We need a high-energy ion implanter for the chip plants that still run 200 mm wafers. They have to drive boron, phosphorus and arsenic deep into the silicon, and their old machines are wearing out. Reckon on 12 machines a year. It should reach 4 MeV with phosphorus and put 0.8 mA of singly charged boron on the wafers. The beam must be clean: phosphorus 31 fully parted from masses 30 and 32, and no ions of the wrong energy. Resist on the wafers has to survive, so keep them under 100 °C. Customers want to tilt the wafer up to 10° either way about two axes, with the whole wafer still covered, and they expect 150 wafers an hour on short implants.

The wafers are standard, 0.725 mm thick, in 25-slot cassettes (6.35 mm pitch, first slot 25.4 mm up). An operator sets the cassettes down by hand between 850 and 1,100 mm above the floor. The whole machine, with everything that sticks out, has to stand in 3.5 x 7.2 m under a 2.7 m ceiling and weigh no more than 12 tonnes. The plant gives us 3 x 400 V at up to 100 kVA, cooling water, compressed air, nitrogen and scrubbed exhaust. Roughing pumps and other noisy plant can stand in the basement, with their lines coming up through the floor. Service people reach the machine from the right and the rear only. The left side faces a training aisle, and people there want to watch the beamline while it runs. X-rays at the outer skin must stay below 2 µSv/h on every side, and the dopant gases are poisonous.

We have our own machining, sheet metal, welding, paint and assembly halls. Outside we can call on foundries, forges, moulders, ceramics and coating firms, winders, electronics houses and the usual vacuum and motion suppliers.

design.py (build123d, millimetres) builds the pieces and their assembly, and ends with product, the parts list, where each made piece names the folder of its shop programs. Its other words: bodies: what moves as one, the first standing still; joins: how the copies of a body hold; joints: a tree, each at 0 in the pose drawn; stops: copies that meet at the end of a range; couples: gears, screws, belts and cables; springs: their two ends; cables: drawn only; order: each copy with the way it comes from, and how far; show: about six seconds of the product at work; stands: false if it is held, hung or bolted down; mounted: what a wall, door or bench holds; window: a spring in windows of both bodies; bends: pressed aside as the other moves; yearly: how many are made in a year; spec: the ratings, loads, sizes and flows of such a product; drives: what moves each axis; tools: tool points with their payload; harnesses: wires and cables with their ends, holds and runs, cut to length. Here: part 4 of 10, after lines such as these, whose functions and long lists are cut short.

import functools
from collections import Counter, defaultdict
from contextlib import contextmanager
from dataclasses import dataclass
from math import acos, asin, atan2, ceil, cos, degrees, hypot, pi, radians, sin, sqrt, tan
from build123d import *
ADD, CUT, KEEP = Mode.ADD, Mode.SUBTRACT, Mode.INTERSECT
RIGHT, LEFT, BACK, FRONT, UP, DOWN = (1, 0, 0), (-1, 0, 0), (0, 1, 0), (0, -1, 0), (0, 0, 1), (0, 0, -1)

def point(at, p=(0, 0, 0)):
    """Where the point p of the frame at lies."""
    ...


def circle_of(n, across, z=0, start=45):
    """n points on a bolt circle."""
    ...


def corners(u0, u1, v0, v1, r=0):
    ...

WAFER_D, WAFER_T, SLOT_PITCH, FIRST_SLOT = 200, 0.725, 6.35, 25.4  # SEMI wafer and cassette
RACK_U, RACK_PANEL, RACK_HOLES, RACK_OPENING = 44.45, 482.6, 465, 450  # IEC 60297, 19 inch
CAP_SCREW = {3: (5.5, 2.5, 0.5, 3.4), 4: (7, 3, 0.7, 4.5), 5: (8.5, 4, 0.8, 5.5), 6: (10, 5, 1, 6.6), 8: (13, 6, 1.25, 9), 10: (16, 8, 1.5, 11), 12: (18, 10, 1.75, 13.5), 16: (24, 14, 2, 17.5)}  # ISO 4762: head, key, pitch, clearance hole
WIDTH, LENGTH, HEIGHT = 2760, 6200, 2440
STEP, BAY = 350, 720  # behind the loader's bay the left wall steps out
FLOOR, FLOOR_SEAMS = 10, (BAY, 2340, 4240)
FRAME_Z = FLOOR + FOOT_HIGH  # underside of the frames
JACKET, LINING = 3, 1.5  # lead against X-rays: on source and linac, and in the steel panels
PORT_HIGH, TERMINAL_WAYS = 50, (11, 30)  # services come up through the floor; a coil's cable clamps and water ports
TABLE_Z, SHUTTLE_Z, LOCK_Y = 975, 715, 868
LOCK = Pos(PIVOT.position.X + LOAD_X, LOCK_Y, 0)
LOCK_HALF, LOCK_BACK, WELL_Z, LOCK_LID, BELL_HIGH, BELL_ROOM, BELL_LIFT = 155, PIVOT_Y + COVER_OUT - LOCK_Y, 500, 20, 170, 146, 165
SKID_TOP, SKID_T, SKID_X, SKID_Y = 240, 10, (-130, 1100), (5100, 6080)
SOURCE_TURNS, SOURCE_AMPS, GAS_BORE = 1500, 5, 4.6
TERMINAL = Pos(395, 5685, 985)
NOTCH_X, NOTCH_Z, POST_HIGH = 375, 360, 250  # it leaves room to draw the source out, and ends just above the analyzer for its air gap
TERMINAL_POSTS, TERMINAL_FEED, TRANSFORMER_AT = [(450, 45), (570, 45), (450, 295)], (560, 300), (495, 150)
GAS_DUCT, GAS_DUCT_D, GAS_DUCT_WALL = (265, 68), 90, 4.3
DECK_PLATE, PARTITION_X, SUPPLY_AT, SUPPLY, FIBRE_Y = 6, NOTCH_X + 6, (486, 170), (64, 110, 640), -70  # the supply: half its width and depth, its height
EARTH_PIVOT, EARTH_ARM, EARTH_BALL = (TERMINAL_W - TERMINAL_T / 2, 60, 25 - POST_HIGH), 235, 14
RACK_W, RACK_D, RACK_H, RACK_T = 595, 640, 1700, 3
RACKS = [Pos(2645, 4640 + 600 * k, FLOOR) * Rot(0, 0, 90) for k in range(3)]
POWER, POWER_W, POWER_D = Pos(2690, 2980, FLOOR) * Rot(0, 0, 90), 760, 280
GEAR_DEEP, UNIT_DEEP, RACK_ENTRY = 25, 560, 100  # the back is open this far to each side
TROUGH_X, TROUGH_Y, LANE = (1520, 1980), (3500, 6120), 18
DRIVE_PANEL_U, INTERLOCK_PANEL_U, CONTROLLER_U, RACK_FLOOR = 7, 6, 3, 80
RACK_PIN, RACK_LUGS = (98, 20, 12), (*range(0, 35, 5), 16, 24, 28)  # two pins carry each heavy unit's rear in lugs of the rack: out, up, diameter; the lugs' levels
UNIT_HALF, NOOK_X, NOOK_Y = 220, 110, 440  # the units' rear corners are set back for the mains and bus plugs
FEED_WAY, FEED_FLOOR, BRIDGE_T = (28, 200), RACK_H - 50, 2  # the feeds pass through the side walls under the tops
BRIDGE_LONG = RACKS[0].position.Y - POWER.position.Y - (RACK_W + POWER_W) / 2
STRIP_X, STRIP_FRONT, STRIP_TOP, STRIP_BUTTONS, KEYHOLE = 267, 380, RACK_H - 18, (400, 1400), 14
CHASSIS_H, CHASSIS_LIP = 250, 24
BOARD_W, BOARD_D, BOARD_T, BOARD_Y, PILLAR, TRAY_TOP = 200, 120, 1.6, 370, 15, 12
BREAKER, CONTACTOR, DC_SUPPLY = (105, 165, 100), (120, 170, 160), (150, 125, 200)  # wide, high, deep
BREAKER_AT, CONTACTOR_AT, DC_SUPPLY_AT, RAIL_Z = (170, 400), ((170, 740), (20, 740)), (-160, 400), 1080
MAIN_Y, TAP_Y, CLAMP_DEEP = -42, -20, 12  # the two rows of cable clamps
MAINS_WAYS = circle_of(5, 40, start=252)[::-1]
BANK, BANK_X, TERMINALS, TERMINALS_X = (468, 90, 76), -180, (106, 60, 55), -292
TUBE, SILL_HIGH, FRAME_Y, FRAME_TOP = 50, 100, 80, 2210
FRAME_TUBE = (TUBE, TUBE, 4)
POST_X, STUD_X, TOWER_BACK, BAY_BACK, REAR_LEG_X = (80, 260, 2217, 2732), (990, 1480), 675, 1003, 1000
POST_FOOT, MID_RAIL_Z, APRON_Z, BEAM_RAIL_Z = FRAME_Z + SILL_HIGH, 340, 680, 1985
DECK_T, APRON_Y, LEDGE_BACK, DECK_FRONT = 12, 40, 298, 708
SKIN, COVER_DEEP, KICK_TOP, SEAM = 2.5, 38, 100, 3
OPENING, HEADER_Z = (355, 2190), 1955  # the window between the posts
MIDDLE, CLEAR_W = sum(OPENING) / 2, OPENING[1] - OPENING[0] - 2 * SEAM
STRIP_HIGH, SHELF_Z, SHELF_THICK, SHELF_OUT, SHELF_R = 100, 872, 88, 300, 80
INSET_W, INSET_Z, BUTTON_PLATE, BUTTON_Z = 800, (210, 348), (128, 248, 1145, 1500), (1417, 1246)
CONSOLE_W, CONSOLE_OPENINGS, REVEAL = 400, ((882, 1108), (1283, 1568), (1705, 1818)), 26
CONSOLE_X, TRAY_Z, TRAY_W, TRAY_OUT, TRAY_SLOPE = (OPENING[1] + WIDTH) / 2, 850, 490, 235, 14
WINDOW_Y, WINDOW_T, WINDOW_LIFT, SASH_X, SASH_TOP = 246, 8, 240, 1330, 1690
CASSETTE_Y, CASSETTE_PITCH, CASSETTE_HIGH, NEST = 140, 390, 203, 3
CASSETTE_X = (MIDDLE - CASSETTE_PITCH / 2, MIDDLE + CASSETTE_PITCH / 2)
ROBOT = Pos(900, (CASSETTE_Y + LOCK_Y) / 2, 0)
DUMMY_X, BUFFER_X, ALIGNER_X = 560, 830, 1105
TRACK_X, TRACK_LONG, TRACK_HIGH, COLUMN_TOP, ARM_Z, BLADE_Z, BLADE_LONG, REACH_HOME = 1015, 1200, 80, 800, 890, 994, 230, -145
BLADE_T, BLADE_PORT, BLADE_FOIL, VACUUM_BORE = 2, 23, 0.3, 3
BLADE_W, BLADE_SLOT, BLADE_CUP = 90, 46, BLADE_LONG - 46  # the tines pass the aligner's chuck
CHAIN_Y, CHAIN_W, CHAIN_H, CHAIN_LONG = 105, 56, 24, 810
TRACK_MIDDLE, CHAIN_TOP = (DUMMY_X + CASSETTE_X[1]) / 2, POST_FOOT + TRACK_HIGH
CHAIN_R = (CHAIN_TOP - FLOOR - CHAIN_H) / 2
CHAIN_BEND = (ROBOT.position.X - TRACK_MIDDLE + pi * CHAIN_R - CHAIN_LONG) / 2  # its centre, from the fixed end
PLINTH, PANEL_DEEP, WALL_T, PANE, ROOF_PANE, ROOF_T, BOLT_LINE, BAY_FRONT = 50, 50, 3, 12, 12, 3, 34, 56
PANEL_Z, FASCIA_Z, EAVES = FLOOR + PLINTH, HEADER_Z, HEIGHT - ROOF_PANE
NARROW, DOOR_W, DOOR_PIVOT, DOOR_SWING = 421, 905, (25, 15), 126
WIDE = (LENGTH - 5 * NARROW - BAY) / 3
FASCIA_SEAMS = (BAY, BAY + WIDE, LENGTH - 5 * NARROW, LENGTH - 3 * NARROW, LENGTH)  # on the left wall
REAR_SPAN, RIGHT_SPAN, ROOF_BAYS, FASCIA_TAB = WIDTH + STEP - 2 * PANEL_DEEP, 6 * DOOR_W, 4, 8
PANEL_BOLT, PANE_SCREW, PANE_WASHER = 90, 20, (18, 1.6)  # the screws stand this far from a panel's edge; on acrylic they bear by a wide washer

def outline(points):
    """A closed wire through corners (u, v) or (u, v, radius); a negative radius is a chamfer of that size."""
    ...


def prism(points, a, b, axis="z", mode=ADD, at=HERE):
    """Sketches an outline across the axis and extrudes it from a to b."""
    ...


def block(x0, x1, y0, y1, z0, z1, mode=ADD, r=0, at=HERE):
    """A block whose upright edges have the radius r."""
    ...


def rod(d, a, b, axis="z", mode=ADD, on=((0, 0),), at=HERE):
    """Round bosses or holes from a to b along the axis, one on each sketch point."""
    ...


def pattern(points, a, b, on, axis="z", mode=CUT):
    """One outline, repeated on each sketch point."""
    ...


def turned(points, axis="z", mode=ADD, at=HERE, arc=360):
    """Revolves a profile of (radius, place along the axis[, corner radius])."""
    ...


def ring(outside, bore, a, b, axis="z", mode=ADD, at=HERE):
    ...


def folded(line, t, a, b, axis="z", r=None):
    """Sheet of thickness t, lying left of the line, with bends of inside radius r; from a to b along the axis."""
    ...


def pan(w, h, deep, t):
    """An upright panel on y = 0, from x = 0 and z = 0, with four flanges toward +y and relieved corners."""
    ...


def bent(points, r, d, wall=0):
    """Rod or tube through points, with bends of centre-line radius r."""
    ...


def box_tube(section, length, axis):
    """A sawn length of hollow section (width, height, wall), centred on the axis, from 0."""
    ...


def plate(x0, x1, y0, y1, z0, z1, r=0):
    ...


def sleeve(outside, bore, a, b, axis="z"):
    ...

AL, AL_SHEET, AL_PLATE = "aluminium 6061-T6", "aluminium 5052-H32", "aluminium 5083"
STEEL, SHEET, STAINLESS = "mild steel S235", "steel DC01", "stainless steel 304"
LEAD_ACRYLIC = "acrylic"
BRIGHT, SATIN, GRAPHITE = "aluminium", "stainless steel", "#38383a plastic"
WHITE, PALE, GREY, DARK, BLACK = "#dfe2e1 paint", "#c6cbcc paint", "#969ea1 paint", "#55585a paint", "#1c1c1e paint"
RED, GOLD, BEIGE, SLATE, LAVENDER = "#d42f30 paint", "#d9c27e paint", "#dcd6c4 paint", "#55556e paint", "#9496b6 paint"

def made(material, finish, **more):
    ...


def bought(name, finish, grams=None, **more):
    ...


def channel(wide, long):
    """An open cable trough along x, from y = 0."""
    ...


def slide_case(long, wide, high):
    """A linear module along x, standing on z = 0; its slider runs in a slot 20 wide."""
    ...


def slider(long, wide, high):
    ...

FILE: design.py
@bought("sub-atmospheric gas bottle 0.4 l with valve, M14 outlet and nickel face gasket", "#3f7d4e paint", 1700)
def make_gas_bottle():  # arsine, phosphine, boron trifluoride, and argon to purge the manifold before a joint is opened
    with BuildPart() as p:
        turned([(GAS_BORE / 2, -14.5), (5.5, -14.5), (5.5, -10), (7, -10), (7, 1), (14, 1), (14, 55), (10, 55), (10, 70), (25, 90, 10), (25, 400, 15), (0, 400), (0, 20), (GAS_BORE / 2, 20)])
    return p.part


@bought("ion source supply 230 V to filament 10 V 60 A, cathode 600 V 2 A and arc 150 V 7 A, with fibre link and four flow controller outputs", PALE, 24000)
def make_source_supply():
    x, y, high = SUPPLY
    return plate(-x, x, -y, y, 0, high, 4)


EARTHING_SWITCH = "earthing switch 100 kV: rotary solenoid actuator 24 V, spring closed, with auxiliary contact"


@bought(EARTHING_SWITCH, BLACK, 900)
def make_earthing_switch():
    with BuildPart() as p:
        block(10, 46, -25, 25, -25, 25, r=4)
        rod(12, -40, -25, on=[(28, 0)])
        rod(12.1, 10, 40, "x", CUT)
    return p.part


@bought(EARTHING_SWITCH, "brass", 160)
def make_earthing_arm():  # rises against the terminal when the interlock chain opens
    with BuildPart() as p:
        rod(12, -6, 39.9, "x")
        turned([(0, 0), (4, 0), (4, EARTH_ARM), (0, EARTH_ARM)], "y")
        with Locations(Pos(0, EARTH_ARM, 0) * Rot(90, 0, 0)):
            Sphere(EARTH_BALL / 2)
    return p.part


@bought("epoxy post insulator 125 kV, M12 stud and socket", "#c9c2b0 plastic", 1900)
def make_terminal_insulator():
    sheds = [c for k in range(7) for c in ((24, 25 + 30 * k), (36, 35 + 30 * k), (24, 45 + 30 * k))]
    with BuildPart() as p:
        turned([(0, -18), (6, -18), (6, 0), (24, 0), *sheds, (24, POST_HIGH), (0, POST_HIGH)])
    return p.part


@bought("isolation transformer 5 kVA, 230 V, 100 kV DC", PALE, 190000)
def make_isolation_transformer():
    high = TERMINAL.position.Z - POST_HIGH - SKID_TOP
    with BuildPart() as p:
        block(-170, 170, -240, 240, 0, 10, r=10)
        block(-170, 170, -200, 200, 10, high, r=30)
        turned([(0, high), (36, high), (22, high + POST_HIGH), (0, high + POST_HIGH)], at=Pos(Vector(TERMINAL_FEED) - Vector(TRANSFORMER_AT)))
    return p.part


@made("PVC", "#8d9296 plastic")
def make_gas_box_duct():  # insulates, and leads through the floor to the scrubbed exhaust: 100 m3/h keep the gas box under suction
    return sleeve(GAS_DUCT_D, GAS_DUCT_D - 2 * GAS_DUCT_WALL, 0, TERMINAL.position.Z + NOTCH_Z + DECK_PLATE + 4)


# ---- Racks

def rack_side():
    """The side at +x, folded into the 19 inch rail in front, half the back with its lugs, and a foot; the feeds pass through its notch."""
    x, relief = RACK_W / 2, 2 * RACK_T + 0.5
    folded([(RACK_OPENING / 2, 0), (x, 0), (x, RACK_D), (RACK_ENTRY, RACK_D)], RACK_T, relief, RACK_H)
    pattern(corners(-14, 14, -14, 14, 6), RACK_D - RACK_T, RACK_D, [(RACK_PIN[0], RACK_FLOOR + u * RACK_U + RACK_PIN[1]) for u in RACK_LUGS], "y", ADD)
    rod(RACK_PIN[2] + 0.3, RACK_D - RACK_T, RACK_D, "y", CUT, [(RACK_PIN[0], RACK_FLOOR + u * RACK_U + RACK_PIN[1]) for u in RACK_LUGS])
    folded([(RACK_OPENING / 2, 0), (x, 0), (x, 2 * relief)], RACK_T, relief, RACK_D - relief, "y")
    prism(corners(*FEED_WAY, FEED_FLOOR, RACK_H + 20, 6), 0, RACK_W, "x", CUT)


@made(SHEET, BEIGE)
def make_rack_left_side():
    with BuildPart() as p:
        rack_side()
        mirror(about=Plane.YZ, mode=Mode.REPLACE)
    return p.part


@made(SHEET, BEIGE)
def make_rack_right_side():
    middle = (STRIP_FRONT + NOOK_Y) / 2
    with BuildPart() as p:
        rack_side()
        pattern(corners(-3.2, 3.2, -3, KEYHOLE, 3), STRIP_X, RACK_W, [(middle, z) for z in STRIP_BUTTONS], "x")  # keyholes for the power strip
        rod(14, STRIP_X, RACK_W, "x", CUT, [(middle, z + KEYHOLE) for z in STRIP_BUTTONS])
    return p.part


@made(SHEET, BEIGE)
def make_rack_end():  # the top, with the air outlet
    with BuildPart() as p:
        block(-RACK_W / 2, RACK_W / 2, 0, RACK_D, 0, RACK_T, r=6)
        pattern(corners(-150, 150, -4, 4, 3.9), 0, RACK_T, [(0, 450 + 20 * k) for k in range(8)])
    return p.part


@bought("rack power strip 3 x 400 V 50 A with a circuit breaker for each outlet", "#38393d paint", 5200)
def make_power_strip():
    buttons = [((STRIP_FRONT + NOOK_Y) / 2, z) for z in STRIP_BUTTONS]
    with BuildPart() as p:
        block(2 * STRIP_X - RACK_W / 2 + RACK_T, RACK_W / 2 - RACK_T, STRIP_FRONT, NOOK_Y, 100, STRIP_TOP)
        rod(6, STRIP_X, RACK_W / 2 + 0.2, "x", on=buttons)
        rod(12, RACK_W / 2 + 0.2, RACK_W / 2 + 2, "x", on=buttons)
    return p.part


@made("galvanised steel DX51D", "zinc steel")
def make_cable_bridge():  # from the power cabinet to the first rack
    near, far, relief = FEED_WAY[0] - BRIDGE_T, FEED_WAY[1] + BRIDGE_T, 2 * BRIDGE_T + 0.5
    with BuildPart() as p:
        folded([(near, 40), (near, -BRIDGE_T), (far, -BRIDGE_T), (far, 40)], BRIDGE_T, relief, BRIDGE_LONG - relief, "x")
        folded([(BRIDGE_LONG, -40), (BRIDGE_LONG, 0), (0, 0), (0, -40)], BRIDGE_T, near + 40, far - 40, "y")
    return p.part


def rack_unit(units, fans):
    high, (x, z, d) = units * RACK_U - 0.8, RACK_PIN
    with BuildPart() as p:
        block(-RACK_PANEL / 2, RACK_PANEL / 2, -4, 0, 0, high)
        block(-UNIT_HALF, UNIT_HALF, 0, NOOK_Y, 3, high - 3)
        block(-NOOK_X, NOOK_X, NOOK_Y, UNIT_DEEP, 3, high - 3)
        for side in (-1, 1):
            folded([(-4, 0.15 * high), (-40, 0.15 * high), (-40, 0.85 * high), (-4, 0.85 * high)], 8, side * 212 - 5, side * 212 + 5, "x", 14)
            if units > CONTROLLER_U:
                turned([(0, UNIT_DEEP), (d / 2, UNIT_DEEP), (d / 2, RACK_D + 4), (d / 4, RACK_D + 10), (0, RACK_D + 10)], "y", at=Pos(side * x, 0, z))
            if fans:
                block(side * 120 - 80, side * 120 + 80, -26, -4, high / 2 - 80, high / 2 + 80)
                for across in (60, 88, 116, 144):
                    ring(across + 8, across - 8, -26, -20, "y", CUT, Pos(side * 120, 0, high / 2))
                for turn in (-45, 45):  # the guard's spokes, and a screw at each end
                    prism(corners(-80, 80, -1.5, 1.5), -26, -20, "y", at=Pos(side * 120, 0, high / 2) * Rot(0, turn, 0))
                rod(8, -28.5, -26, "y", on=[(side * 120 + u, high / 2 + v) for u, v, _ in circle_of(4, 190)])
    return p.part


@bought("RF amplifier 13.56 MHz 3 kW with phase control and tuner drive, 230 V, 19 inch 5U", BLACK, 38000)
def make_rf_amplifier():
    return rack_unit(5, True)


@bought("DC magnet supply 400 V to 180 V 80 A and 30 V 5 A, 19 inch 4U", BLACK, 36000)
def make_magnet_supply():
    return rack_unit(4, False)


@bought("high-voltage supply 230 V to 16 pairs of 20 kV 1 mA, with four cable wells, 19 inch 4U", BLACK, 32000)
def make_lens_supply():
    return rack_unit(4, False)


@bought("high-voltage supply 230 V to 90 kV 40 mA and -5 kV 10 mA, with cable wells, 19 inch 4U", BLACK, 32000)
def make_extraction_supply():
    return rack_unit(4, False)


@bought("I/O controller 24 and 48 V with pump, gauge, stepper, fibre and pilot valve modules, 19 inch 3U", BLACK, 11000)
def make_beamline_controller():
    return rack_unit(CONTROLLER_U, False)


@made(AL_SHEET, PALE)
def make_cable_trough():  # on the floor behind the racks
    with BuildPart() as p:
        channel(TROUGH_X[1] - TROUGH_X[0], TROUGH_Y[1] - TROUGH_Y[0])
    return p.part


def rack_panel(units):
    block(-RACK_PANEL / 2, RACK_PANEL / 2, -3, 0, 0, units * RACK_U - 0.8)


@made(SHEET, "#38393d paint")
def make_interlock_panel():
    with BuildPart() as p:
        rack_panel(INTERLOCK_PANEL_U)
        pattern(corners(-5, 5, -3.5, 3.5, 3.4), -3, 0, [(s * RACK_HOLES / 2, RACK_U - 7) for s in (-1, 1)], "y")
    return p.part


@made(SHEET, "#38393d paint")
def make_drive_panel():
    with BuildPart() as p:
        rack_panel(DRIVE_PANEL_U)
        pattern(corners(-8.5, 8.5, -2, 2, 2), -3, 0, [(-190 + 21 * k + 10.5 * (row % 2), 62 + 8 * row) for row in range(18) for k in range(16 - row % 2)], "y")
        pattern(corners(-12, 12, -3.5, 3.5, 3.4), -3, 0, [(s * RACK_PANEL / 2, u * RACK_U - 7) for s in (-1, 1) for u in (1, 2.3, 4, 5)], "y")
    return p.part


@made("galvanised steel DX51D", "zinc steel")
def make_chassis_tray():  # its three front flanges take the panel
    t, relief, floor = 2, 4.5, TRAY_TOP - 2
    with BuildPart() as p:
        folded([(-UNIT_HALF, CHASSIS_H), (-UNIT_HALF, floor), (UNIT_HALF, floor), (UNIT_HALF, CHASSIS_H)], t, relief, NOOK_Y, "y")
        folded([(0, floor + CHASSIS_LIP), (0, floor), (relief, floor)], t, CHASSIS_LIP + 15 - UNIT_HALF, UNIT_HALF - CHASSIS_LIP - 15, "x")
        for side in (-1, 1):
            folded([(side * (UNIT_HALF - CHASSIS_LIP), 0), (side * UNIT_HALF, 0), (side * UNIT_HALF, relief)][::side], t, floor + 2 * CHASSIS_LIP, CHASSIS_H)
    return p.part


BOW_LINE, BOW_BEND, BOW_D = [(0, 0, -60), (0, -42, -60), (0, -42, 60), (0, 0, 60)], 20, 10


@made(STEEL, BLACK)
def make_bow_handle():
    with BuildPart() as p:
        bent(BOW_LINE, BOW_BEND, BOW_D)
    return p.part


def panel_lamp(thread_d, d):
    with BuildPart() as p:
        turned([(0, -30), (thread_d / 2, -30), (thread_d / 2, 0), (d / 2, 0), (d / 2, 3), (0.38 * d, 3), (0.38 * d, 3 + 0.3 * d, 0.25 * d), (0, 3 + 0.3 * d)])
    return p.part


@bought("panel lamp 24 V, M16, green", "#119a48 plastic", 20)
def make_green_lamp():
    return panel_lamp(16, 21)


@bought("panel LED 24 V, M6, red", "#8c1420 plastic", 5)
def make_fault_lamp():
    return panel_lamp(6, 8)


@bought("guarded push switch 24 V, M16, amber", "#e6cf62 plastic", 25)
def make_override_switch():
    with BuildPart() as p:
        rod(16, -30, 0)
        block(-14, 14, -14, 14, 0, 14, r=2)
    return p.part


@made("FR4", "green plastic")
def make_interlock_board():  # relay chain of stop button, doors, water, vacuum and exhaust
    return plate(-BOARD_W / 2, BOARD_W / 2, -BOARD_D / 2, BOARD_D / 2, 0, BOARD_T, 3)


@bought("hexagon pillar M4 x 15, stud and socket", "brass", 5)
def make_board_pillar():
    with BuildPart() as p:
        prism([c[:2] for c in circle_of(6, 8)], 0, PILLAR)
        rod(4, -5, 0)
    return p.part


@bought("four-axis servo amplifier 400 V 8 kW with safe torque off", "#b9b08a paint", 9000)
def make_servo_amplifier():
    return plate(-190, 130, 30, 330, TRAY_TOP, 225, 4)


@made(SHEET, PALE)
def make_power_cabinet():
    x = POWER_W / 2
    with BuildPart() as p:
        folded([(x - 40, 0), (x, 0), (x, POWER_D), (-x, POWER_D), (-x, 0), (40 - x, 0)], RACK_T, 0, RACK_H)
        block(-333, 103, 50, POWER_D, 0, 3 * RACK_T, CUT)
        folded([(POWER_D - 70, 0), (POWER_D, 0), (POWER_D, 50)], RACK_T, -330, 100, "x")  # the foot
        prism(corners(90, 170, -20, 20, 3), -POWER_W, 0, "x", CUT)  # the cables to the loader leave on the floor
        prism(corners(*FEED_WAY, FEED_FLOOR, RACK_H + 20, 6), 0, POWER_W, "x", CUT, Pos(0, POWER.position.X - RACKS[0].position.X, 0))
    return p.part


@made(SHEET, PALE)
def make_power_cabinet_end():
    return plate(-POWER_W / 2, POWER_W / 2, 0, POWER_D, 0, RACK_T, 6)


@made(SHEET, PALE)
def make_power_cover():  # the isolator's handle stands through it
    with BuildPart() as p:
        prism(corners(8 - POWER_W / 2, POWER_W / 2 - 8, 2, RACK_H, 5), -1.5, 0, "y")
        rod(74, -1.5, 0, "y", CUT, [BREAKER_AT])
        pattern(corners(-60, 60, -2, 2, 2), -1.5, 0, [(x, z + 12 * k) for x in (-200, 0, 200) for z in (100, 1500) for k in range(4)], "y")
    return p.part


@made("galvanised steel DX51D", "zinc steel")
def make_gear_plate():
    with BuildPart() as p:
        folded([(-330, GEAR_DEEP), (-330, 0), (330, 0), (330, GEAR_DEEP)], 3, 200, 1500)
    return p.part


def switchgear(w, h, deep):
    """A housing on y = 0 with a foot for two screws, and at each end three covered clamps with a smaller one behind each."""
    block(-w / 2, w / 2, -8, 0, -h / 2 - 20, h / 2 + 20)
    prism([(0, -h / 2), (0, h / 2), (-0.6 * deep, h / 2), (-0.6 * deep, 0.3 * h), (-deep, 0.3 * h), (-deep, -0.3 * h), (-0.6 * deep, -0.3 * h), (-0.6 * deep, -h / 2)], -w / 2, w / 2, "x")
    for z in (-h / 2, h / 2 - CLAMP_DEEP):
        for half, y in ((10, MAIN_Y), (5, TAP_Y)):
            pattern(corners(-half, half, -half, half), z, z + CLAMP_DEEP, [(k * w / 3, y) for k in (-1, 0, 1)])


@bought("three-pole circuit breaker and isolator switch 400 V 150 A with lockable rotary handle", "#38393d plastic", 2900)
def make_main_breaker():
    cover = RACK_T + GEAR_DEEP - POWER_D
    with BuildPart() as p:
        switchgear(*BREAKER)
        block(-6, 6, cover, -BREAKER[2], -6, 6)
        rod(70, cover - 12, cover + 15, "y")
        block(-9, 9, cover - 40, cover - 12, -33, 33, r=4)
    return p.part


@bought("three-pole safety contactor 400 V 150 A, electronic coil 24 V 5 W", "#b8bcc0 plastic", 3400)
def make_contactor():
    with BuildPart() as p:
        switchgear(*CONTACTOR)
    return p.part


@bought("round cable transit 75, expanding, for five cables of 19", "zinc steel", 520)
def make_mains_hub():
    with BuildPart() as p:
        rod(75.05, -FLOOR, 30)
        rod(90, 0, 3)
        rod(20, -FLOOR, 30, mode=CUT, on=MAINS_WAYS)
    return p.part


@bought("earth stud M8 with collar, toothed washer and lock nut", "brass", 35, material="brass C360")
def make_earth_stud():  # the lug lies between collar and nut
    with BuildPart() as p:
        rod(8, -8, 22)
        for z in (0, 12):
            prism([c[:2] for c in circle_of(6, 15)], z, z + 9)
    return p.part


@bought("filter regulator M20 with gauge, lock-out valve and two outlets, 10 bar", "#b8bcc0 paint", 650)
def make_gas_regulator():  # compressed air and nitrogen come up through the floor
    with BuildPart() as p:
        rod(20, -FLOOR, 0)
        prism([c[:2] for c in circle_of(6, 31)], 0, 15)
        block(-22, 22, -22, 22, 15, 2 * PORT_HIGH)
        rod(36, -50, 36, "y", on=[(0, 60)])
        rod(12, -FLOOR, 40, mode=CUT)
    return p.part


@bought("calorimetric flow switch M12 for water or air, 24 V", "#d97a20 plastic", 90)
def make_flow_switch():
    with BuildPart() as p:
        turned([(0, -20), (3.5, -20), (3.5, -8), (6, -8), (6, 0), (12, 0), (12, PORT_HIGH), (0, PORT_HIGH)])
    return p.part


@bought("top-hat rail 35 x 7.5, 620 long", "zinc steel", material="galvanised steel DX51D")
def make_hat_rail():  # IEC 60715
    with BuildPart() as p:
        folded([(-6.5, -17.5), (-6.5, -13.5), (0, -13.5), (0, 13.5), (-6.5, 13.5), (-6.5, 17.5)], 1, -310, 310, "x", 0.8)
    return p.part


def rail_unit(w, h, deep):
    """Its catches snap behind the lips of the rail."""
    with BuildPart() as p:
        block(0, w, -deep, -3, -h / 2, h / 2)
        block(0, w, -7.5, -6.5, -17.5, 17.5, CUT)
        block(0, w, -7.5, 0, -16.8, 16.8, CUT)
    return p.part


@bought("bank of seven circuit breakers 10 to 50 A on busbars, with neutral and earth bars and rail clips", "#d8dadc plastic", 3600)
def make_breaker_bank():
    with BuildPart() as p:
        add(rail_unit(*BANK))
        pattern(corners(-27, 27, 0, 12), -BANK[2] - 10, -BANK[2], [(BANK[0] * (k + 0.5) / 7, 0) for k in range(7)], "y", ADD)
    return p.part


@bought("DC supply 400 V to 24 V 20 A and 48 V 40 A, fused outputs", BRIGHT, 4600)
def make_control_supply():
    w, h, deep = DC_SUPPLY
    with BuildPart() as p:
        block(-w / 2, w / 2, -8, 0, -h / 2 - 20, h / 2 + 20)
        block(-w / 2, w / 2, -deep, 0, -h / 2, h / 2)
    return p.part


@bought("terminal row, 17 ways with jumpers and rail clips", "#9a9da0 plastic", 300)
def make_terminal_row():
    return rail_unit(*TERMINALS)


# ---- Loader frame

@made(STEEL, DARK)
def make_front_sill():
    with BuildPart() as p:
        add(box_tube((TUBE, SILL_HIGH, 4), POST_X[3] - POST_X[0] + TUBE, "x"))
        pattern(corners(-95, 95, -32, 32, 5), -TUBE, TUBE, [(940, 0), (1760, 0)], "y")  # fork pockets
    return p.part


@made(STEEL, PALE)
def make_side_sill():
    return box_tube((TUBE, SILL_HIGH, 4), BAY_BACK - FRAME_Y, "y")


@made(STEEL, DARK)
def make_tower_sill():
    return box_tube((TUBE, SILL_HIGH, 4), TOWER_BACK - FRAME_Y, "y")


@made(STEEL, DARK)
def make_loader_post():  # all six are drilled alike
    return box_tube(FRAME_TUBE, FRAME_TOP - POST_FOOT, "z")


@made(STEEL, PALE)
def make_bay_post():
    return box_tube(FRAME_TUBE, BEAM_RAIL_Z + TUBE / 2 - POST_FOOT, "z")


@made(STEEL, DARK)
def make_short_rung():
    return box_tube(FRAME_TUBE, POST_X[1] - POST_X[0] - TUBE, "x")


@made(STEEL, DARK)
def make_tower_rung():
    return box_tube(FRAME_TUBE, POST_X[3] - POST_X[2] - TUBE, "x")


@made(STEEL, DARK)
def make_tower_rail():
    return box_tube(FRAME_TUBE, TOWER_BACK - FRAME_Y - TUBE, "y")


def long_rail():
    return box_tube(FRAME_TUBE, POST_X[2] - POST_X[1] - TUBE, "x")


@made(STEEL, DARK)
def make_front_rail():
    return long_rail()


@made(STEEL, DARK)
def make_track_beam():
    return long_rail()


@made(STEEL, DARK)
def make_upper_stud():
    return box_tube(FRAME_TUBE, APRON_Z - MID_RAIL_Z - TUBE / 2, "z")


@made(STEEL, DARK)
def make_lower_stud():
    return box_tube(FRAME_TUBE, MID_RAIL_Z - TUBE / 2 - POST_FOOT, "z")


@made(STEEL, PALE)
def make_side_rail():
    return box_tube(FRAME_TUBE, BAY_BACK - FRAME_Y - TUBE, "y")


@made(STEEL, PALE)
def make_rear_rail():
    return box_tube(FRAME_TUBE, REAR_LEG_X - POST_X[1] - TUBE, "x")


@made(STEEL, PALE)
def make_rear_leg():
    return box_tube(FRAME_TUBE, BEAM_RAIL_Z + TUBE / 2 - FRAME_Z, "z")


@made(SHEET, DARK)
def make_frame_web():  # braces the frame's left corner
    return plate(POST_X[1], 620, 0, 2, POST_FOOT + 2, APRON_Z + TUBE / 2)


@made(AL, BRIGHT)
def make_apron():
    x0, x1, x2, x3, top = POST_X[1] - TUBE / 2, OPENING[0] + SEAM, OPENING[1] - SEAM, POST_X[2] + TUBE / 2, TABLE_Z - DECK_T
    with BuildPart() as p:
        prism([(x0, APRON_Z), (x3, APRON_Z), (x3, SHELF_Z), (x2, SHELF_Z, 6), (x2, top), (x1, top), (x1, SHELF_Z, 6), (x0, SHELF_Z)], 0, 15, "y")
        rod(32, 0, 15, "y", CUT, [(860, 780), (900, 780)])
        rod(22, 0, 15, "y", CUT, [(410, 780)])
        rod(6.6, 0, 15, "y", CUT, [(x, 725 + 45 * k) for x in (305, *STUD_X, 2150) for k in range(4)])
        rod(4.5, 0, 15, "y", CUT, [(x, z) for x in (1780, 2050) for z in (742, 848)])
        prism(corners(1790, 2040, 750, 840, 6), 0, 15, "y", CUT)
    return p.part


@made(AL, "#a9adb0 paint")
def make_cassette_ledge():
    with BuildPart() as p:
        block(POST_X[1] + TUBE / 2 + 7, OPENING[1] - 1, APRON_Y, LEDGE_BACK, -DECK_T, 0)
        pattern(corners(-112.3, 112.3, -95.3, 55.3, 4), -NEST, 0, [(x, CASSETTE_Y) for x in CASSETTE_X])
    return p.part


@made(AL, BRIGHT)
def make_rear_deck():
    with BuildPart() as p:
        block(POST_X[1] - TUBE / 2, LOCK.position.X - LOCK_HALF - 3, DECK_FRONT, BAY_BACK + TUBE / 2, -DECK_T, 0)
        pattern(corners(-TUBE / 2 - 2, TUBE / 2 + 2, -TUBE / 2 - 2, TUBE, 5), -DECK_T, 0, [(x, BAY_BACK) for x in (POST_X[1], REAR_LEG_X)])
        block(DUMMY_X - 112.3, DUMMY_X + 112.3, LOCK_Y - 55.3, LOCK_Y + 95.3, -NEST, 0, CUT, 4)
    return p.part


def clean_wall_line():
    """From the bay's rear post, behind the lock and in front of the disk drive, to the tower."""
    y, x, tower = BAY_BACK + TUBE / 2, LOCK.position.X + LOCK_HALF + 12, POST_X[2] - TUBE / 2
    return [(POST_X[1] - TUBE / 2, y), (x, y), (x, 860), (1780, 620), (tower, 620), (tower, TOWER_BACK + TUBE / 2)]


@made(AL_SHEET, "#b4b5d2 paint")
def make_clean_wall():
    with BuildPart() as p:
        folded([(REAR_LEG_X, BAY_BACK + TUBE / 2), *clean_wall_line()[1:]], 2, TABLE_Z + 1, BEAM_RAIL_Z + TUBE / 2)
    return p.part


@made("PC", "clear")
def make_rear_pane():
    return plate(POST_X[1] - TUBE / 2, REAR_LEG_X - 1, 0, 6, TABLE_Z + 1, BEAM_RAIL_Z + TUBE / 2)


@made(AL_SHEET, "#cfd2f0 paint")
def make_tower_cheek():
    return plate(-2, 0, COVER_DEEP + 1, 618, TABLE_Z, BEAM_RAIL_Z - TUBE / 2 - 1)


@made("PC", "clear")
def make_side_pane():
    return plate(0, 6, COVER_DEEP + 1, BAY_BACK + TUBE / 2 - 1, TABLE_Z + 1, BEAM_RAIL_Z - TUBE / 2 - 1)


@made(AL_SHEET, PALE)
def make_clean_ceiling():
    with BuildPart() as p:
        prism([*clean_wall_line()[:4], (POST_X[2] + TUBE / 2, 620), (POST_X[2] + TUBE / 2, WINDOW_Y + 22), (POST_X[1] - TUBE / 2, WINDOW_Y + 22)], 0, 5)
        block(380, 1495, 330, 845, 0, 5, CUT, 20)
    return p.part


@bought("fan filter unit 1175 x 575, ULPA, 230 V 150 W", PALE, 26000)
def make_filter_fan():
    with BuildPart() as p:
        block(-587.5, 587.5, -287.5, 287.5, 0, 230)
        ring(360, 330, 230, 250)
    return p.part


# ---- Window, cassettes and robot

@made("PC", "clear")
def make_window():
    return plate(12 - CLEAR_W / 2, CLEAR_W / 2 - 12, 0, WINDOW_T, 1, HEADER_Z + 15 - TABLE_Z)


@made("UHMW-PE", "white plastic")
def make_window_guide():
    with BuildPart() as p:
        block(0, 26, -12, 12, 0, HEADER_Z + WINDOW_LIFT - TABLE_Z)
        block(11.7, 26, -WINDOW_T / 2 - 0.2, WINDOW_T / 2 + 0.2, 0, HEIGHT, CUT)
    return p.part


SASH = "rodless air cylinder 32 x 240 with rod lock and flow controls"


@bought(SASH, "#45455e paint", 2400)
def make_sash_cylinder():
    with BuildPart() as p:
        block(-24, 24, 10, 40, 0, SASH_TOP - TABLE_Z, r=3)
        block(-8.05, 8.05, 10, 22.05, 289, 371 + WINDOW_LIFT, CUT)
    return p.part


@bought(SASH, "#45455e paint", 200)
def make_sash_carriage():
    with BuildPart() as p:
        block(-20, 20, 0, 9.95, 280, 380)
        block(-8, 8, 0, 22, 290, 370)
    return p.part


@bought("safety laser scanner 24 V, 30 mm resolution, on an M12 stud", "#e6c619 plastic", 450)
def make_safety_scanner():  # looks down across the opening from behind the header; a hand there stops window and robot
    with BuildPart() as p:
        rod(12, -8, 0)
        block(-40, 40, -22, 22, 0, 46, r=6)
    return p.part


def cassette():
    """SEMI E1.7: 25 slots at 6.35, the first 25.4 over the H-bar; open toward +y."""
    with BuildPart() as p:
        for s in (-1, 1):
            prism([(s * 90, 55), (s * 112, 55, 5), (s * 112, -45, 20), (s * 72, -95, 5), (s * 50, -95), (s * 50, -78), (s * 90, -25)], 0, CASSETTE_HIGH)
        r = WAFER_D / 2 + 1.2
        slots = [Pos(0, 0, FIRST_SLOT - 0.85 + SLOT_PITCH * k) * Face(outline([(-r, 60), (-r, -r, r), (r, -r, r), (r, 60)])) for k in range(25)]
        extrude(slots, 1.7, UP, mode=CUT)
        block(-91, 91, -6, 6, 0, 12)
        prism([(-100, 55), (-100, -45), (-65, -95), (65, -95), (100, -45), (100, 55)], CASSETTE_HIGH - 5, CASSETTE_HIGH)
    return p.part


@bought("wafer cassette 200, 25 slots", "#3c78e0 plastic", material="PP ESD", prop=True)
def make_wafer_cassette():
    return cassette()


@bought("wafer cassette 200, 25 slots, natural", "white plastic", material="PP")
def make_dummy_cassette():
    return cassette()


TRACK, LIFT, TURN = "linear actuator 120 x 80, stroke 920, ball screw and servo 400 W", "lifting column, stroke 170, ball screw and servo 200 W with brake", "direct-drive servo table 110, 6 N m, with 8-way slip ring and vacuum union"
REACH, ALIGNER = "linear actuator 70 x 45, stroke 280, belt and servo 50 W, vacuum passage to a face seal on the slider", "notch aligner for 200 wafers with stepper motor and vacuum chuck"


@bought(TRACK, BRIGHT, 16000)
def make_robot_track():
    return slide_case(TRACK_LONG, 120, TRACK_HIGH)


@bought(TRACK, SATIN, 1500)
def make_track_slider():
    return slider(220, 140, TRACK_HIGH)


@bought(LIFT, "#eceef4 paint", 13000)
def make_robot_column():
    with BuildPart() as p:
        block(-110, 110, -70, 70, 0, 16, r=10)
        block(-20, 15, 0, CHAIN_Y + CHAIN_W / 2, 0, 12, r=5)  # tows the energy chain
        block(-20, 120, CHAIN_Y - 14, CHAIN_Y - 9, 2, 130)
        rod(140, 12, COLUMN_TOP - POST_FOOT - TRACK_HIGH)
        rod(80.1, 250, COLUMN_TOP, mode=CUT)
    return p.part


@bought(LIFT, BRIGHT, 3500)
def make_robot_ram():
    with BuildPart() as p:
        rod(80, 260, ARM_Z - 60 - POST_FOOT - TRACK_HIGH)
    return p.part


@bought("energy chain 56 x 24, bend radius 93, 810 long, with end brackets", "black plastic", 520, material="PA6")
def make_energy_chain():
    top, tow = CHAIN_TOP - FLOOR, ROBOT.position.X - TRACK_MIDDLE
    r, centre = CHAIN_R, CHAIN_BEND
    back, side = centre - top / 2, CHAIN_W / 2
    line = [(0, 0), (back, 0, top / 2), (back, top, top / 2), (tow, top), (tow, top - CHAIN_H), (back + CHAIN_H, top - CHAIN_H, r - CHAIN_H / 2), (back + CHAIN_H, CHAIN_H, r - CHAIN_H / 2), (0, CHAIN_H)]
    links = [Pos(x, 0, z) * Rot(0, turn, 0) for end, z, turn in ((0, CHAIN_H / 2, 180), (tow, top - CHAIN_H / 2, 0)) for x in range(round(end) - 15, round(centre) + 12, -30)]
    links += [Pos(centre, 0, top / 2) * Rot(0, -turn, 0) * Pos(0, 0, r) for turn in range(9, 180, 18)]
    with BuildPart() as p:
        for y in (-side, side - 4):
            prism(line, y, y + 4, "y")
        for y, long, s in ((2 - side, CHAIN_W - 4, -1), (2 - side, 12, 1), (side - 14, 12, 1)):  # the outer bars are split, for laying the cables in
            extrude([link * Pos(0, y, s * (CHAIN_H / 2 - 1.5)) * Plane.XZ.location * Face(outline(corners(-6, 6, -1, 1))) for link in links], long, BACK)
        block(-4, 60, -side, side, 0, 4)
    return p.part


@bought(TURN, SLATE, 1900)
def make_turn_stator():
    with BuildPart() as p:
        rod(110, 0, 48)
        rod(40.1, 15, 48, mode=CUT)
    return p.part


@bought(TURN, SATIN, 500)
def make_turn_rotor():
    with BuildPart() as p:
        rod(40, 15.1, 60)
        rod(48, 48.1, 60)
    return p.part


@made(AL, "#eceef4 paint")
def make_robot_arm():
    return plate(-195, 195, -42, 42, 0, 15, 20)


@bought(REACH, BRIGHT, 1900)
def make_reach_module():
    return slide_case(380, 70, 45)


@bought(REACH, SATIN, 200)
def make_reach_slider():
    with BuildPart() as p:
        add(slider(60, 70, 45))
        rod(VACUUM_BORE, 38, 45, mode=CUT, on=[(BLADE_PORT, 0)])
    return p.part


@made(AL, "#eceef4 paint")
def make_blade_post():
    with BuildPart() as p:
        block(-30, 30, -35, 35, 0, high := BLADE_Z - BLADE_T - ARM_Z - 60, r=8)
        rod(VACUUM_BORE + 1, 0, high, mode=CUT, on=[(BLADE_PORT, 0)])
    return p.part


def blade_channel(half):
    return corners(BLADE_PORT - half, BLADE_CUP + half, -half, half, half)


@made("ceramic Al2O3", "white plastic")
def make_robot_blade():  # a fork; vacuum reaches the cup under the wafer by a channel in the underside
    tine = [(-25, 16, 4), (60, 16, 20), (130, BLADE_W / 2, 20), (BLADE_LONG + 45, BLADE_W / 2, 10), (BLADE_LONG + 45, BLADE_SLOT / 2, 10), (BLADE_LONG - BLADE_SLOT / 2, BLADE_SLOT / 2, 22)]
    with BuildPart() as p:
        prism([(x, -y, r) for x, y, r in tine] + tine[::-1], -BLADE_T, 0)
        prism(blade_channel(5.2), -BLADE_T, BLADE_FOIL - BLADE_T, mode=CUT)
        prism(blade_channel(2), -BLADE_T, -BLADE_T / 2, mode=CUT)
        rod(34, -0.3, 0, mode=CUT, on=[(BLADE_CUP, 0)])
        rod(VACUUM_BORE, -BLADE_T, 0, mode=CUT, on=[(BLADE_CUP, 0)])
    return p.part


@made(STAINLESS, SATIN)
def make_blade_foil():  # closes the channel
    with BuildPart() as p:
        prism(blade_channel(5), -BLADE_T, BLADE_FOIL - BLADE_T)
        rod(VACUUM_BORE, -BLADE_T, 0, mode=CUT, on=[(BLADE_PORT, 0)])
    return p.part


@bought("capacitive proximity sensor M12, flush, 24 V", SATIN, 25)
def make_cassette_sensor():  # under the cassette's H-bar
    with BuildPart() as p:
        turned([(0, -8), (6, -8), (6, 0), (9, 0), (9, 4), (6, 4), (6, 40), (0, 40)])
    return p.part


@bought(ALIGNER, "#eceef4 paint", 2600)
def make_aligner():
    with BuildPart() as p:
        prism([(-60, 0), (150, 0), (150, 140, 6), (85, 140, 6), (85, 118), (118, 118), (118, 60), (-60, 60, 6)], -55, 55, "x")
        rod(16.1, 20, 60, mode=CUT)
    return p.part


@bought(ALIGNER, "#c9b99a plastic", 60)
def make_aligner_chuck():
    with BuildPart() as p:
        turned([(0, 20.1), (8, 20.1), (8, 80), (20, 84), (20, 90), (0, 90)])
    return p.part


# ---- Front covers and console

@made(STEEL, GREY)
def make_kick_rail():
    return box_tube((TUBE, KICK_TOP - FLOOR, 4), WIDTH, "x")


def front_post(w, left, right):
    """A round-edged cover from the kick rail to the top, with end flanges and sides so deep."""
    high = HEIGHT - KICK_TOP
    folded([(0, left), (0, 0), (w, 0), (w, right)], SKIN, 2 * SKIN + 0.5, high - 2 * SKIN - 0.5, r=14)
    folded([(COVER_DEEP, high), (0, high), (0, 0), (COVER_DEEP, 0)], SKIN, 17, w - 17, "x")

@made(SHEET, WHITE)
def make_left_post_cover():
    with BuildPart() as p:
        front_post(OPENING[0], BAY_FRONT - 2, COVER_DEEP)
        prism(corners(*BUTTON_PLATE, 8), 0, SKIN, "y", CUT, Pos(0, 0, -KICK_TOP))
    return p.part


@made(SHEET, WHITE)
def make_console_cover():
    w = WIDTH - OPENING[1]
    left, right = (w - CONSOLE_W) / 2, (w + CONSOLE_W) / 2
    with BuildPart() as p:
        front_post(w, COVER_DEEP, BAY_FRONT - 2)
        for z0, z1 in CONSOLE_OPENINGS:
            block(left - 2 * SKIN, right + 2 * SKIN, 0, SKIN, z0 - KICK_TOP, z1 - KICK_TOP, CUT)
            for line in ([(left - 12, 0), (left, 0), (left, REVEAL)], [(right, REVEAL), (right, 0), (right + 12, 0)]):
                folded(line, SKIN, z0 - KICK_TOP + SKIN, z1 - KICK_TOP - SKIN)
    return p.part


@made(SHEET, "#d8dbda paint")
def make_header():
    with BuildPart() as p:
        pan(CLEAR_W + 2 * SEAM, HEIGHT - HEADER_Z, COVER_DEEP, SKIN)
    return p.part


@made(SHEET, WHITE)
def make_lower_cover():
    with BuildPart() as p:
        pan(CLEAR_W, SHELF_Z - SHELF_THICK - SEAM - KICK_TOP, COVER_DEEP, SKIN)
        pattern(corners(18 - INSET_W / 2, INSET_W / 2 - 18, INSET_Z[0] + 18, INSET_Z[1] - 18, 4), 0, SKIN, [(CLEAR_W / 2 + s * (INSET_W / 2 + 10), -KICK_TOP) for s in (-1, 1)], "y")
    return p.part


@made(SHEET, GREY)
def make_inset_frame():
    with BuildPart() as p:
        prism(corners(-INSET_W / 2, INSET_W / 2, *INSET_Z, 5), -SKIN, 0, "y")
        prism(corners(16 - INSET_W / 2, INSET_W / 2 - 16, INSET_Z[0] + 16, INSET_Z[1] - 16, 4), -SKIN, 0, "y", CUT)
    return p.part


@made(SHEET, LAVENDER)
def make_inset_panel():
    return plate(-INSET_W / 2, INSET_W / 2, SKIN, 2 * SKIN, *INSET_Z)


@made("aluminium 6063-T6", "#0a0a0c paint")
def make_name_strip():
    with BuildPart() as p:
        prism(corners(0, APRON_Y, -STRIP_HIGH, 0, 1), -CLEAR_W / 2, CLEAR_W / 2, "x")
        prism(corners(4, APRON_Y - 4, 4 - STRIP_HIGH, -4), -CLEAR_W / 2, CLEAR_W / 2, "x", CUT)
    return p.part


def shelf_line(n=0):
    return [(n - CLEAR_W / 2, APRON_Y), (n - CLEAR_W / 2, n - SHELF_OUT), (CLEAR_W / 2 - n, n - SHELF_OUT), (CLEAR_W / 2 - n, APRON_Y)]


@made(SHEET, "#9c9fa0 paint")
def make_shelf_top():
    with BuildPart() as p:
        folded([(APRON_Y, -SHELF_THICK), (APRON_Y, 0), (-SHELF_OUT, 0)], 3, -CLEAR_W / 2, CLEAR_W / 2, "x")
        prism([(*c, SHELF_R - 3 if 0 < k < 3 else 0) for k, c in enumerate(shelf_line(3))], -SHELF_THICK, 0, mode=KEEP)
    return p.part


@made(SHEET, "#a0a2c2 paint")
def make_shelf_rim():
    with BuildPart() as p:
        folded(shelf_line(), 3, -SHELF_THICK, 0, r=SHELF_R - 3)
    return p.part


@made(SHEET, SLATE)
def make_button_plate():
    x0, x1, z0, z1 = BUTTON_PLATE
    return plate(x0 - 15, x1 + 15, SKIN, 2 * SKIN, z0 - 15, z1 + 15)


@bought("yellow stop collar 90 for 22 mm buttons", "#f0c040 plastic", 20, material="PA6")
def make_stop_collar():
    return sleeve(90, 22.5, 0, 4)


def mushroom(d, high, neck):
    with BuildPart() as p:
        turned([(0, -30), (11, -30), (11, neck), (16, neck), (16, high - 14), (d / 2, high - 14), (d / 2, high, 9), (0, high)])
    return p.part


@bought("emergency stop button M22, mushroom 60, two break contacts", "#cc1010 plastic", 70)
def make_stop_button():
    return mushroom(60, 32, 4)


@bought("lit start button M22, mushroom 70, 24 V", "#1c34d8 plastic", 70)
def make_start_button():
    return mushroom(72, 20, 0)


CONSOLE_FACE, CONSOLE_HIGH = REVEAL + 1 + TUBE / 2 - FRAME_Y, [z1 - z0 for z0, z1 in CONSOLE_OPENINGS]
CONSOLE_DEEP = {"Machine controller": 480, "Operator computer": 450, "Touch screen": 50, "Beam scope": 200}


def console_unit(high, deep, *recesses):
    """A panel across the tower's posts, whose face stands forward to the cover's reveal."""
    block(-272, 272, -3, 0, -8, high + 8)
    block(-CONSOLE_W / 2 - 10, CONSOLE_W / 2 + 10, CONSOLE_FACE, deep, -8, high + 8)
    for recess in recesses:
        prism(corners(*recess), CONSOLE_FACE, CONSOLE_FACE + 2, "y", CUT)


@bought("operator computer with drive bay, 230 V 300 W", "#3c3c3e paint", 14000)
def make_operator_computer():
    with BuildPart() as p:
        console_unit(CONSOLE_HIGH[0], CONSOLE_DEEP["Operator computer"])
        rod(16, CONSOLE_FACE - 3, CONSOLE_FACE, "y", on=[(70, 100)])
    return p.part


@bought("touch screen 19 inch, 24 V 40 W", "#aebfb2 paint", 7000)
def make_touch_screen():
    with BuildPart() as p:
        console_unit(CONSOLE_HIGH[1], CONSOLE_DEEP["Touch screen"], (12 - CONSOLE_W / 2, CONSOLE_W / 2 - 12, 10, CONSOLE_HIGH[1] - 10))
    return p.part


@bought("beam profile oscilloscope, 230 V 50 W", "#41275c paint", 4000)
def make_beam_scope():
    with BuildPart() as p:
        console_unit(CONSOLE_HIGH[2], CONSOLE_DEEP["Beam scope"], (-110, 30, 12, CONSOLE_HIGH[2] - 12))
        rod(12, CONSOLE_FACE - 8, CONSOLE_FACE, "y", on=[(60 + 28 * k, z) for k in range(4) for z in (35, 75)])
    return p.part


@bought("real-time machine controller with I/O crate, safety inputs, vacuum ejectors and fused outlets; drive cards, pilot valves and air dump valve on a second inlet; 230 V 2 kW", "#b9b08a paint", 24000)
def make_machine_controller():
    seams = [(-CONSOLE_W, CONSOLE_W, z, z + 4) for z in (270, 350)]
    vents = [(x, x + 6, 372, 428) for x in range(-120, 180, 12)]
    with BuildPart() as p:
        console_unit(440, CONSOLE_DEEP["Machine controller"], *seams, *vents)
        for d in (48, 68, 88):
            ring(d + 6, d - 6, CONSOLE_FACE, CONSOLE_FACE + 4, "y", CUT, Pos(-135, 0, 160))
    return p.part


def tray_frame():
    return Pos(0, -8, 0) * Rot(TRAY_SLOPE, 0, 0)


@made(SHEET, WHITE)
def make_keyboard_tray():
    with BuildPart() as p:
        folded([point(tray_frame(), c)[1:] for c in ((0, -TRAY_OUT, 18), (0, -TRAY_OUT, 0))] + [(0, 8 * tan(radians(TRAY_SLOPE))), (0, 30)], 3, -TRAY_W / 2, TRAY_W / 2, "x")
    return p.part


@bought("sealed clean-room keyboard with palm rest, USB", "#c2c6c8 plastic", 900)
def make_keyboard():
    with BuildPart() as p:
        block(-TRAY_W / 2 + 5, TRAY_W / 2 - 5, 9 - TRAY_OUT, -14, 0, 12, r=6)
        pattern(corners(-8.5, 8.5, -8.5, 8.5), 12, 15, [(21 * k - 210, -58 - 21 * row) for k in range(21) for row in range(5)], mode=ADD)
        block(-6, 6, -45, 0, 2, 20, CUT)  # the cable's outlet
    return p.part


# ---- Walls and roof

PLINTH_TUBE = (PLINTH, PLINTH, 3)


@made(STEEL, GREY)
def make_side_plinth():  # both are drilled alike
    return box_tube(PLINTH_TUBE, LENGTH - BAY, "y")


@made(STEEL, GREY)
def make_rear_plinth():
    return box_tube(PLINTH_TUBE, REAR_SPAN, "x")


@made(STEEL, GREY)
def make_step_plinth():
    return box_tube(PLINTH_TUBE, STEP, "x")


@made(STEEL, GREY)
def make_bay_plinth():
    return box_tube(PLINTH_TUBE, BAY - BAY_FRONT, "y")


@made(STEEL, PALE)
def make_wall_post():
    return box_tube(PLINTH_TUBE, EAVES - PANEL_Z, "z")


def wall_panel(w, t, high=FASCIA_Z - PANEL_Z):
    with BuildPart() as p:
        pan(w - SEAM, high, PANEL_DEEP, t)
    return p.part


@made(SHEET, "#d6dbdc paint")
def make_narrow_panel():
    return wall_panel(NARROW, WALL_T)


@made(SHEET, "#d6dbdc paint")
def make_broad_panel():
    return wall_panel(DOOR_W, WALL_T)


@made(SHEET, "#d6dbdc paint")
def make_rear_panel():
    return wall_panel(2 * NARROW, WALL_T)


@made(SHEET, "#d6dbdc paint")
def make_service_door():
    return wall_panel(DOOR_W, WALL_T, FASCIA_Z - PANEL_Z - 6)


def lining(w, high=FASCIA_Z - PANEL_Z):
    """Covers a steel panel's inner face between its bends."""
    return plate(2 * WALL_T, w - SEAM - 2 * WALL_T, WALL_T, WALL_T + LINING, 2 * WALL_T + SEAM, high - 2 * WALL_T - SEAM)


@bought("lead sheet 1.5, painted, 406 x 1877", "#d6dbdc paint", 13000, material="lead")
def make_narrow_lining():
    return lining(NARROW)


@bought("lead sheet 1.5, painted, 890 x 1877", "#d6dbdc paint", 28400, material="lead")
def make_broad_lining():  # of the broad panels and the doors
    return lining(DOOR_W)


@bought("lead sheet 1.5, painted, 827 x 1877", "#d6dbdc paint", 26400, material="lead")
def make_rear_lining():
    return lining(2 * NARROW)


@bought("lead sheet 1.5, painted, 2697 x 455", PALE, 20900, material="lead")
def make_fascia_lining():  # the left rear corner lies behind the terminal, out of all direct rays
    return lining(RIGHT_SPAN / 2 - SEAM, EAVES - FASCIA_Z)


LININGS = {"Narrow panel": "Narrow lining", "Broad panel": "Broad lining", "Rear panel": "Rear lining", **dict.fromkeys(("Rear fascia", "Right front fascia", "Right rear fascia"), "Fascia lining")}


@made(LEAD_ACRYLIC, "clear")
def make_narrow_pane():
    return wall_panel(NARROW, PANE)


@made(LEAD_ACRYLIC, "clear")
def make_wide_pane():
    return wall_panel(WIDE, PANE)


@made(LEAD_ACRYLIC, "clear")
def make_step_pane():
    return wall_panel(STEP, PANE, EAVES - PANEL_Z)


@made(LEAD_ACRYLIC, "clear")
def make_bay_pane():
    return wall_panel(BAY - BAY_FRONT, PANE, EAVES - PANEL_Z)


def fascia(long, t, corner=None, inset=0):
    """A channel. Where its "start" or its "end" is a corner of the enclosure, a flange shuts it."""
    w, high, relief = long - SEAM, EAVES - FASCIA_Z, 2 * t + 0.5
    flanges = {"start": [(inset, PANEL_DEEP), (inset, 0), (PANEL_DEEP, 0)], "end": [(w - PANEL_DEEP, 0), (w - inset, 0), (w - inset, PANEL_DEEP)]}
    with BuildPart() as p:
        folded([(PANEL_DEEP, high), (0, high), (0, 0), (PANEL_DEEP, 0)], t, (inset + relief) * (corner == "start"), w - (inset + relief) * (corner == "end"), "x")
        if corner:
            folded(flanges[corner], t, relief, high - relief)
    return p.part


@made(LEAD_ACRYLIC, "clear")
def make_front_clear_fascia():
    return fascia(FASCIA_SEAMS[1] - FASCIA_SEAMS[0], PANE, "end")


@made(LEAD_ACRYLIC, "clear")
def make_middle_clear_fascia():
    return fascia(FASCIA_SEAMS[2] - FASCIA_SEAMS[1], PANE)


@made(LEAD_ACRYLIC, "clear")
def make_source_clear_fascia():
    return fascia(FASCIA_SEAMS[3] - FASCIA_SEAMS[2], PANE)


@made(SHEET, PALE)
def make_corner_fascia():
    return fascia(FASCIA_SEAMS[4] - FASCIA_SEAMS[3], WALL_T, "start", WALL_T - SEAM / 2)


@made(SHEET, PALE)
def make_rear_fascia():  # its tabs are screwed to both side walls, so that it holds the rear panels upright
    with BuildPart() as p:
        add(fascia(REAR_SPAN, WALL_T))
        block(FASCIA_TAB - PANEL_DEEP, REAR_SPAN - SEAM + PANEL_DEEP - FASCIA_TAB, 0, WALL_T, FASCIA_TAB, EAVES - FASCIA_Z - FASCIA_TAB)
    return p.part


@made(SHEET, PALE)
def make_right_front_fascia():
    return fascia(RIGHT_SPAN / 2, WALL_T)


@made(SHEET, PALE)
def make_right_rear_fascia():
    return fascia(RIGHT_SPAN / 2, WALL_T, "end", WALL_T - SEAM / 2)


@made(SHEET, WHITE)
def make_tower_side():
    with BuildPart() as p:
        folded([(0, FLOOR + 2), (0, EAVES), (-PANEL_DEEP, EAVES)], 3, BAY_FRONT, BAY - 1, "y")
    return p.part


@made("brass C360", "brass")
def make_door_pivot():  # its spigot is 0.05 tight in the plinth
    with BuildPart() as p:
        turned([(0, -6), (3.5, -6), (4.025, -5), (4.025, 0), (8, 0), (8, 3), (5, 3), (5, 11), (4, 12), (0, 12)])
    return p.part


@bought("door knob 50 with M16 bush", "#1c1c1e plastic", 60)
def make_door_knob():
    with BuildPart() as p:
        turned([(0, -WALL_T), (8, -WALL_T), (8, 0), (14, 0), (10, 20), (25, 26, 4), (25, 40, 8), (0, 40)])
    return p.part


@bought("coded safety switch M18 with holding magnet, 24 V", "#d8b020 plastic", 50)
def make_door_interlock():
    with BuildPart() as p:
        turned([(0, -5), (9, -5), (9, 0), (13, 0), (13, 45), (0, 45)])
    return p.part


@bought("socket cap screw M6 with captive wide washer, ISO 10644 type L", SATIN, 9, threads=[{"male": True, "d": 6, "pitch": 1, "from": [0, 0, 0], "to": [0, 0, -PANE_SCREW]}])
def make_pane_screw():
    (head, key, pitch, _), (washer, thick) = CAP_SCREW[6], PANE_WASHER
    with BuildPart() as p:
        turned([(0, -PANE_SCREW), (3, -PANE_SCREW, -pitch / 2), (3, 0), (washer / 2, 0), (washer / 2, thick), (head / 2, thick), (head / 2, thick + 6, -0.5), (0, thick + 6)])
        prism([c[:2] for c in circle_of(6, key / cos(radians(30)), start=0)], thick + 2.7, thick + 6, mode=CUT)
    return p.part


ROOF_BAY = (LENGTH - BAY) / ROOF_BAYS
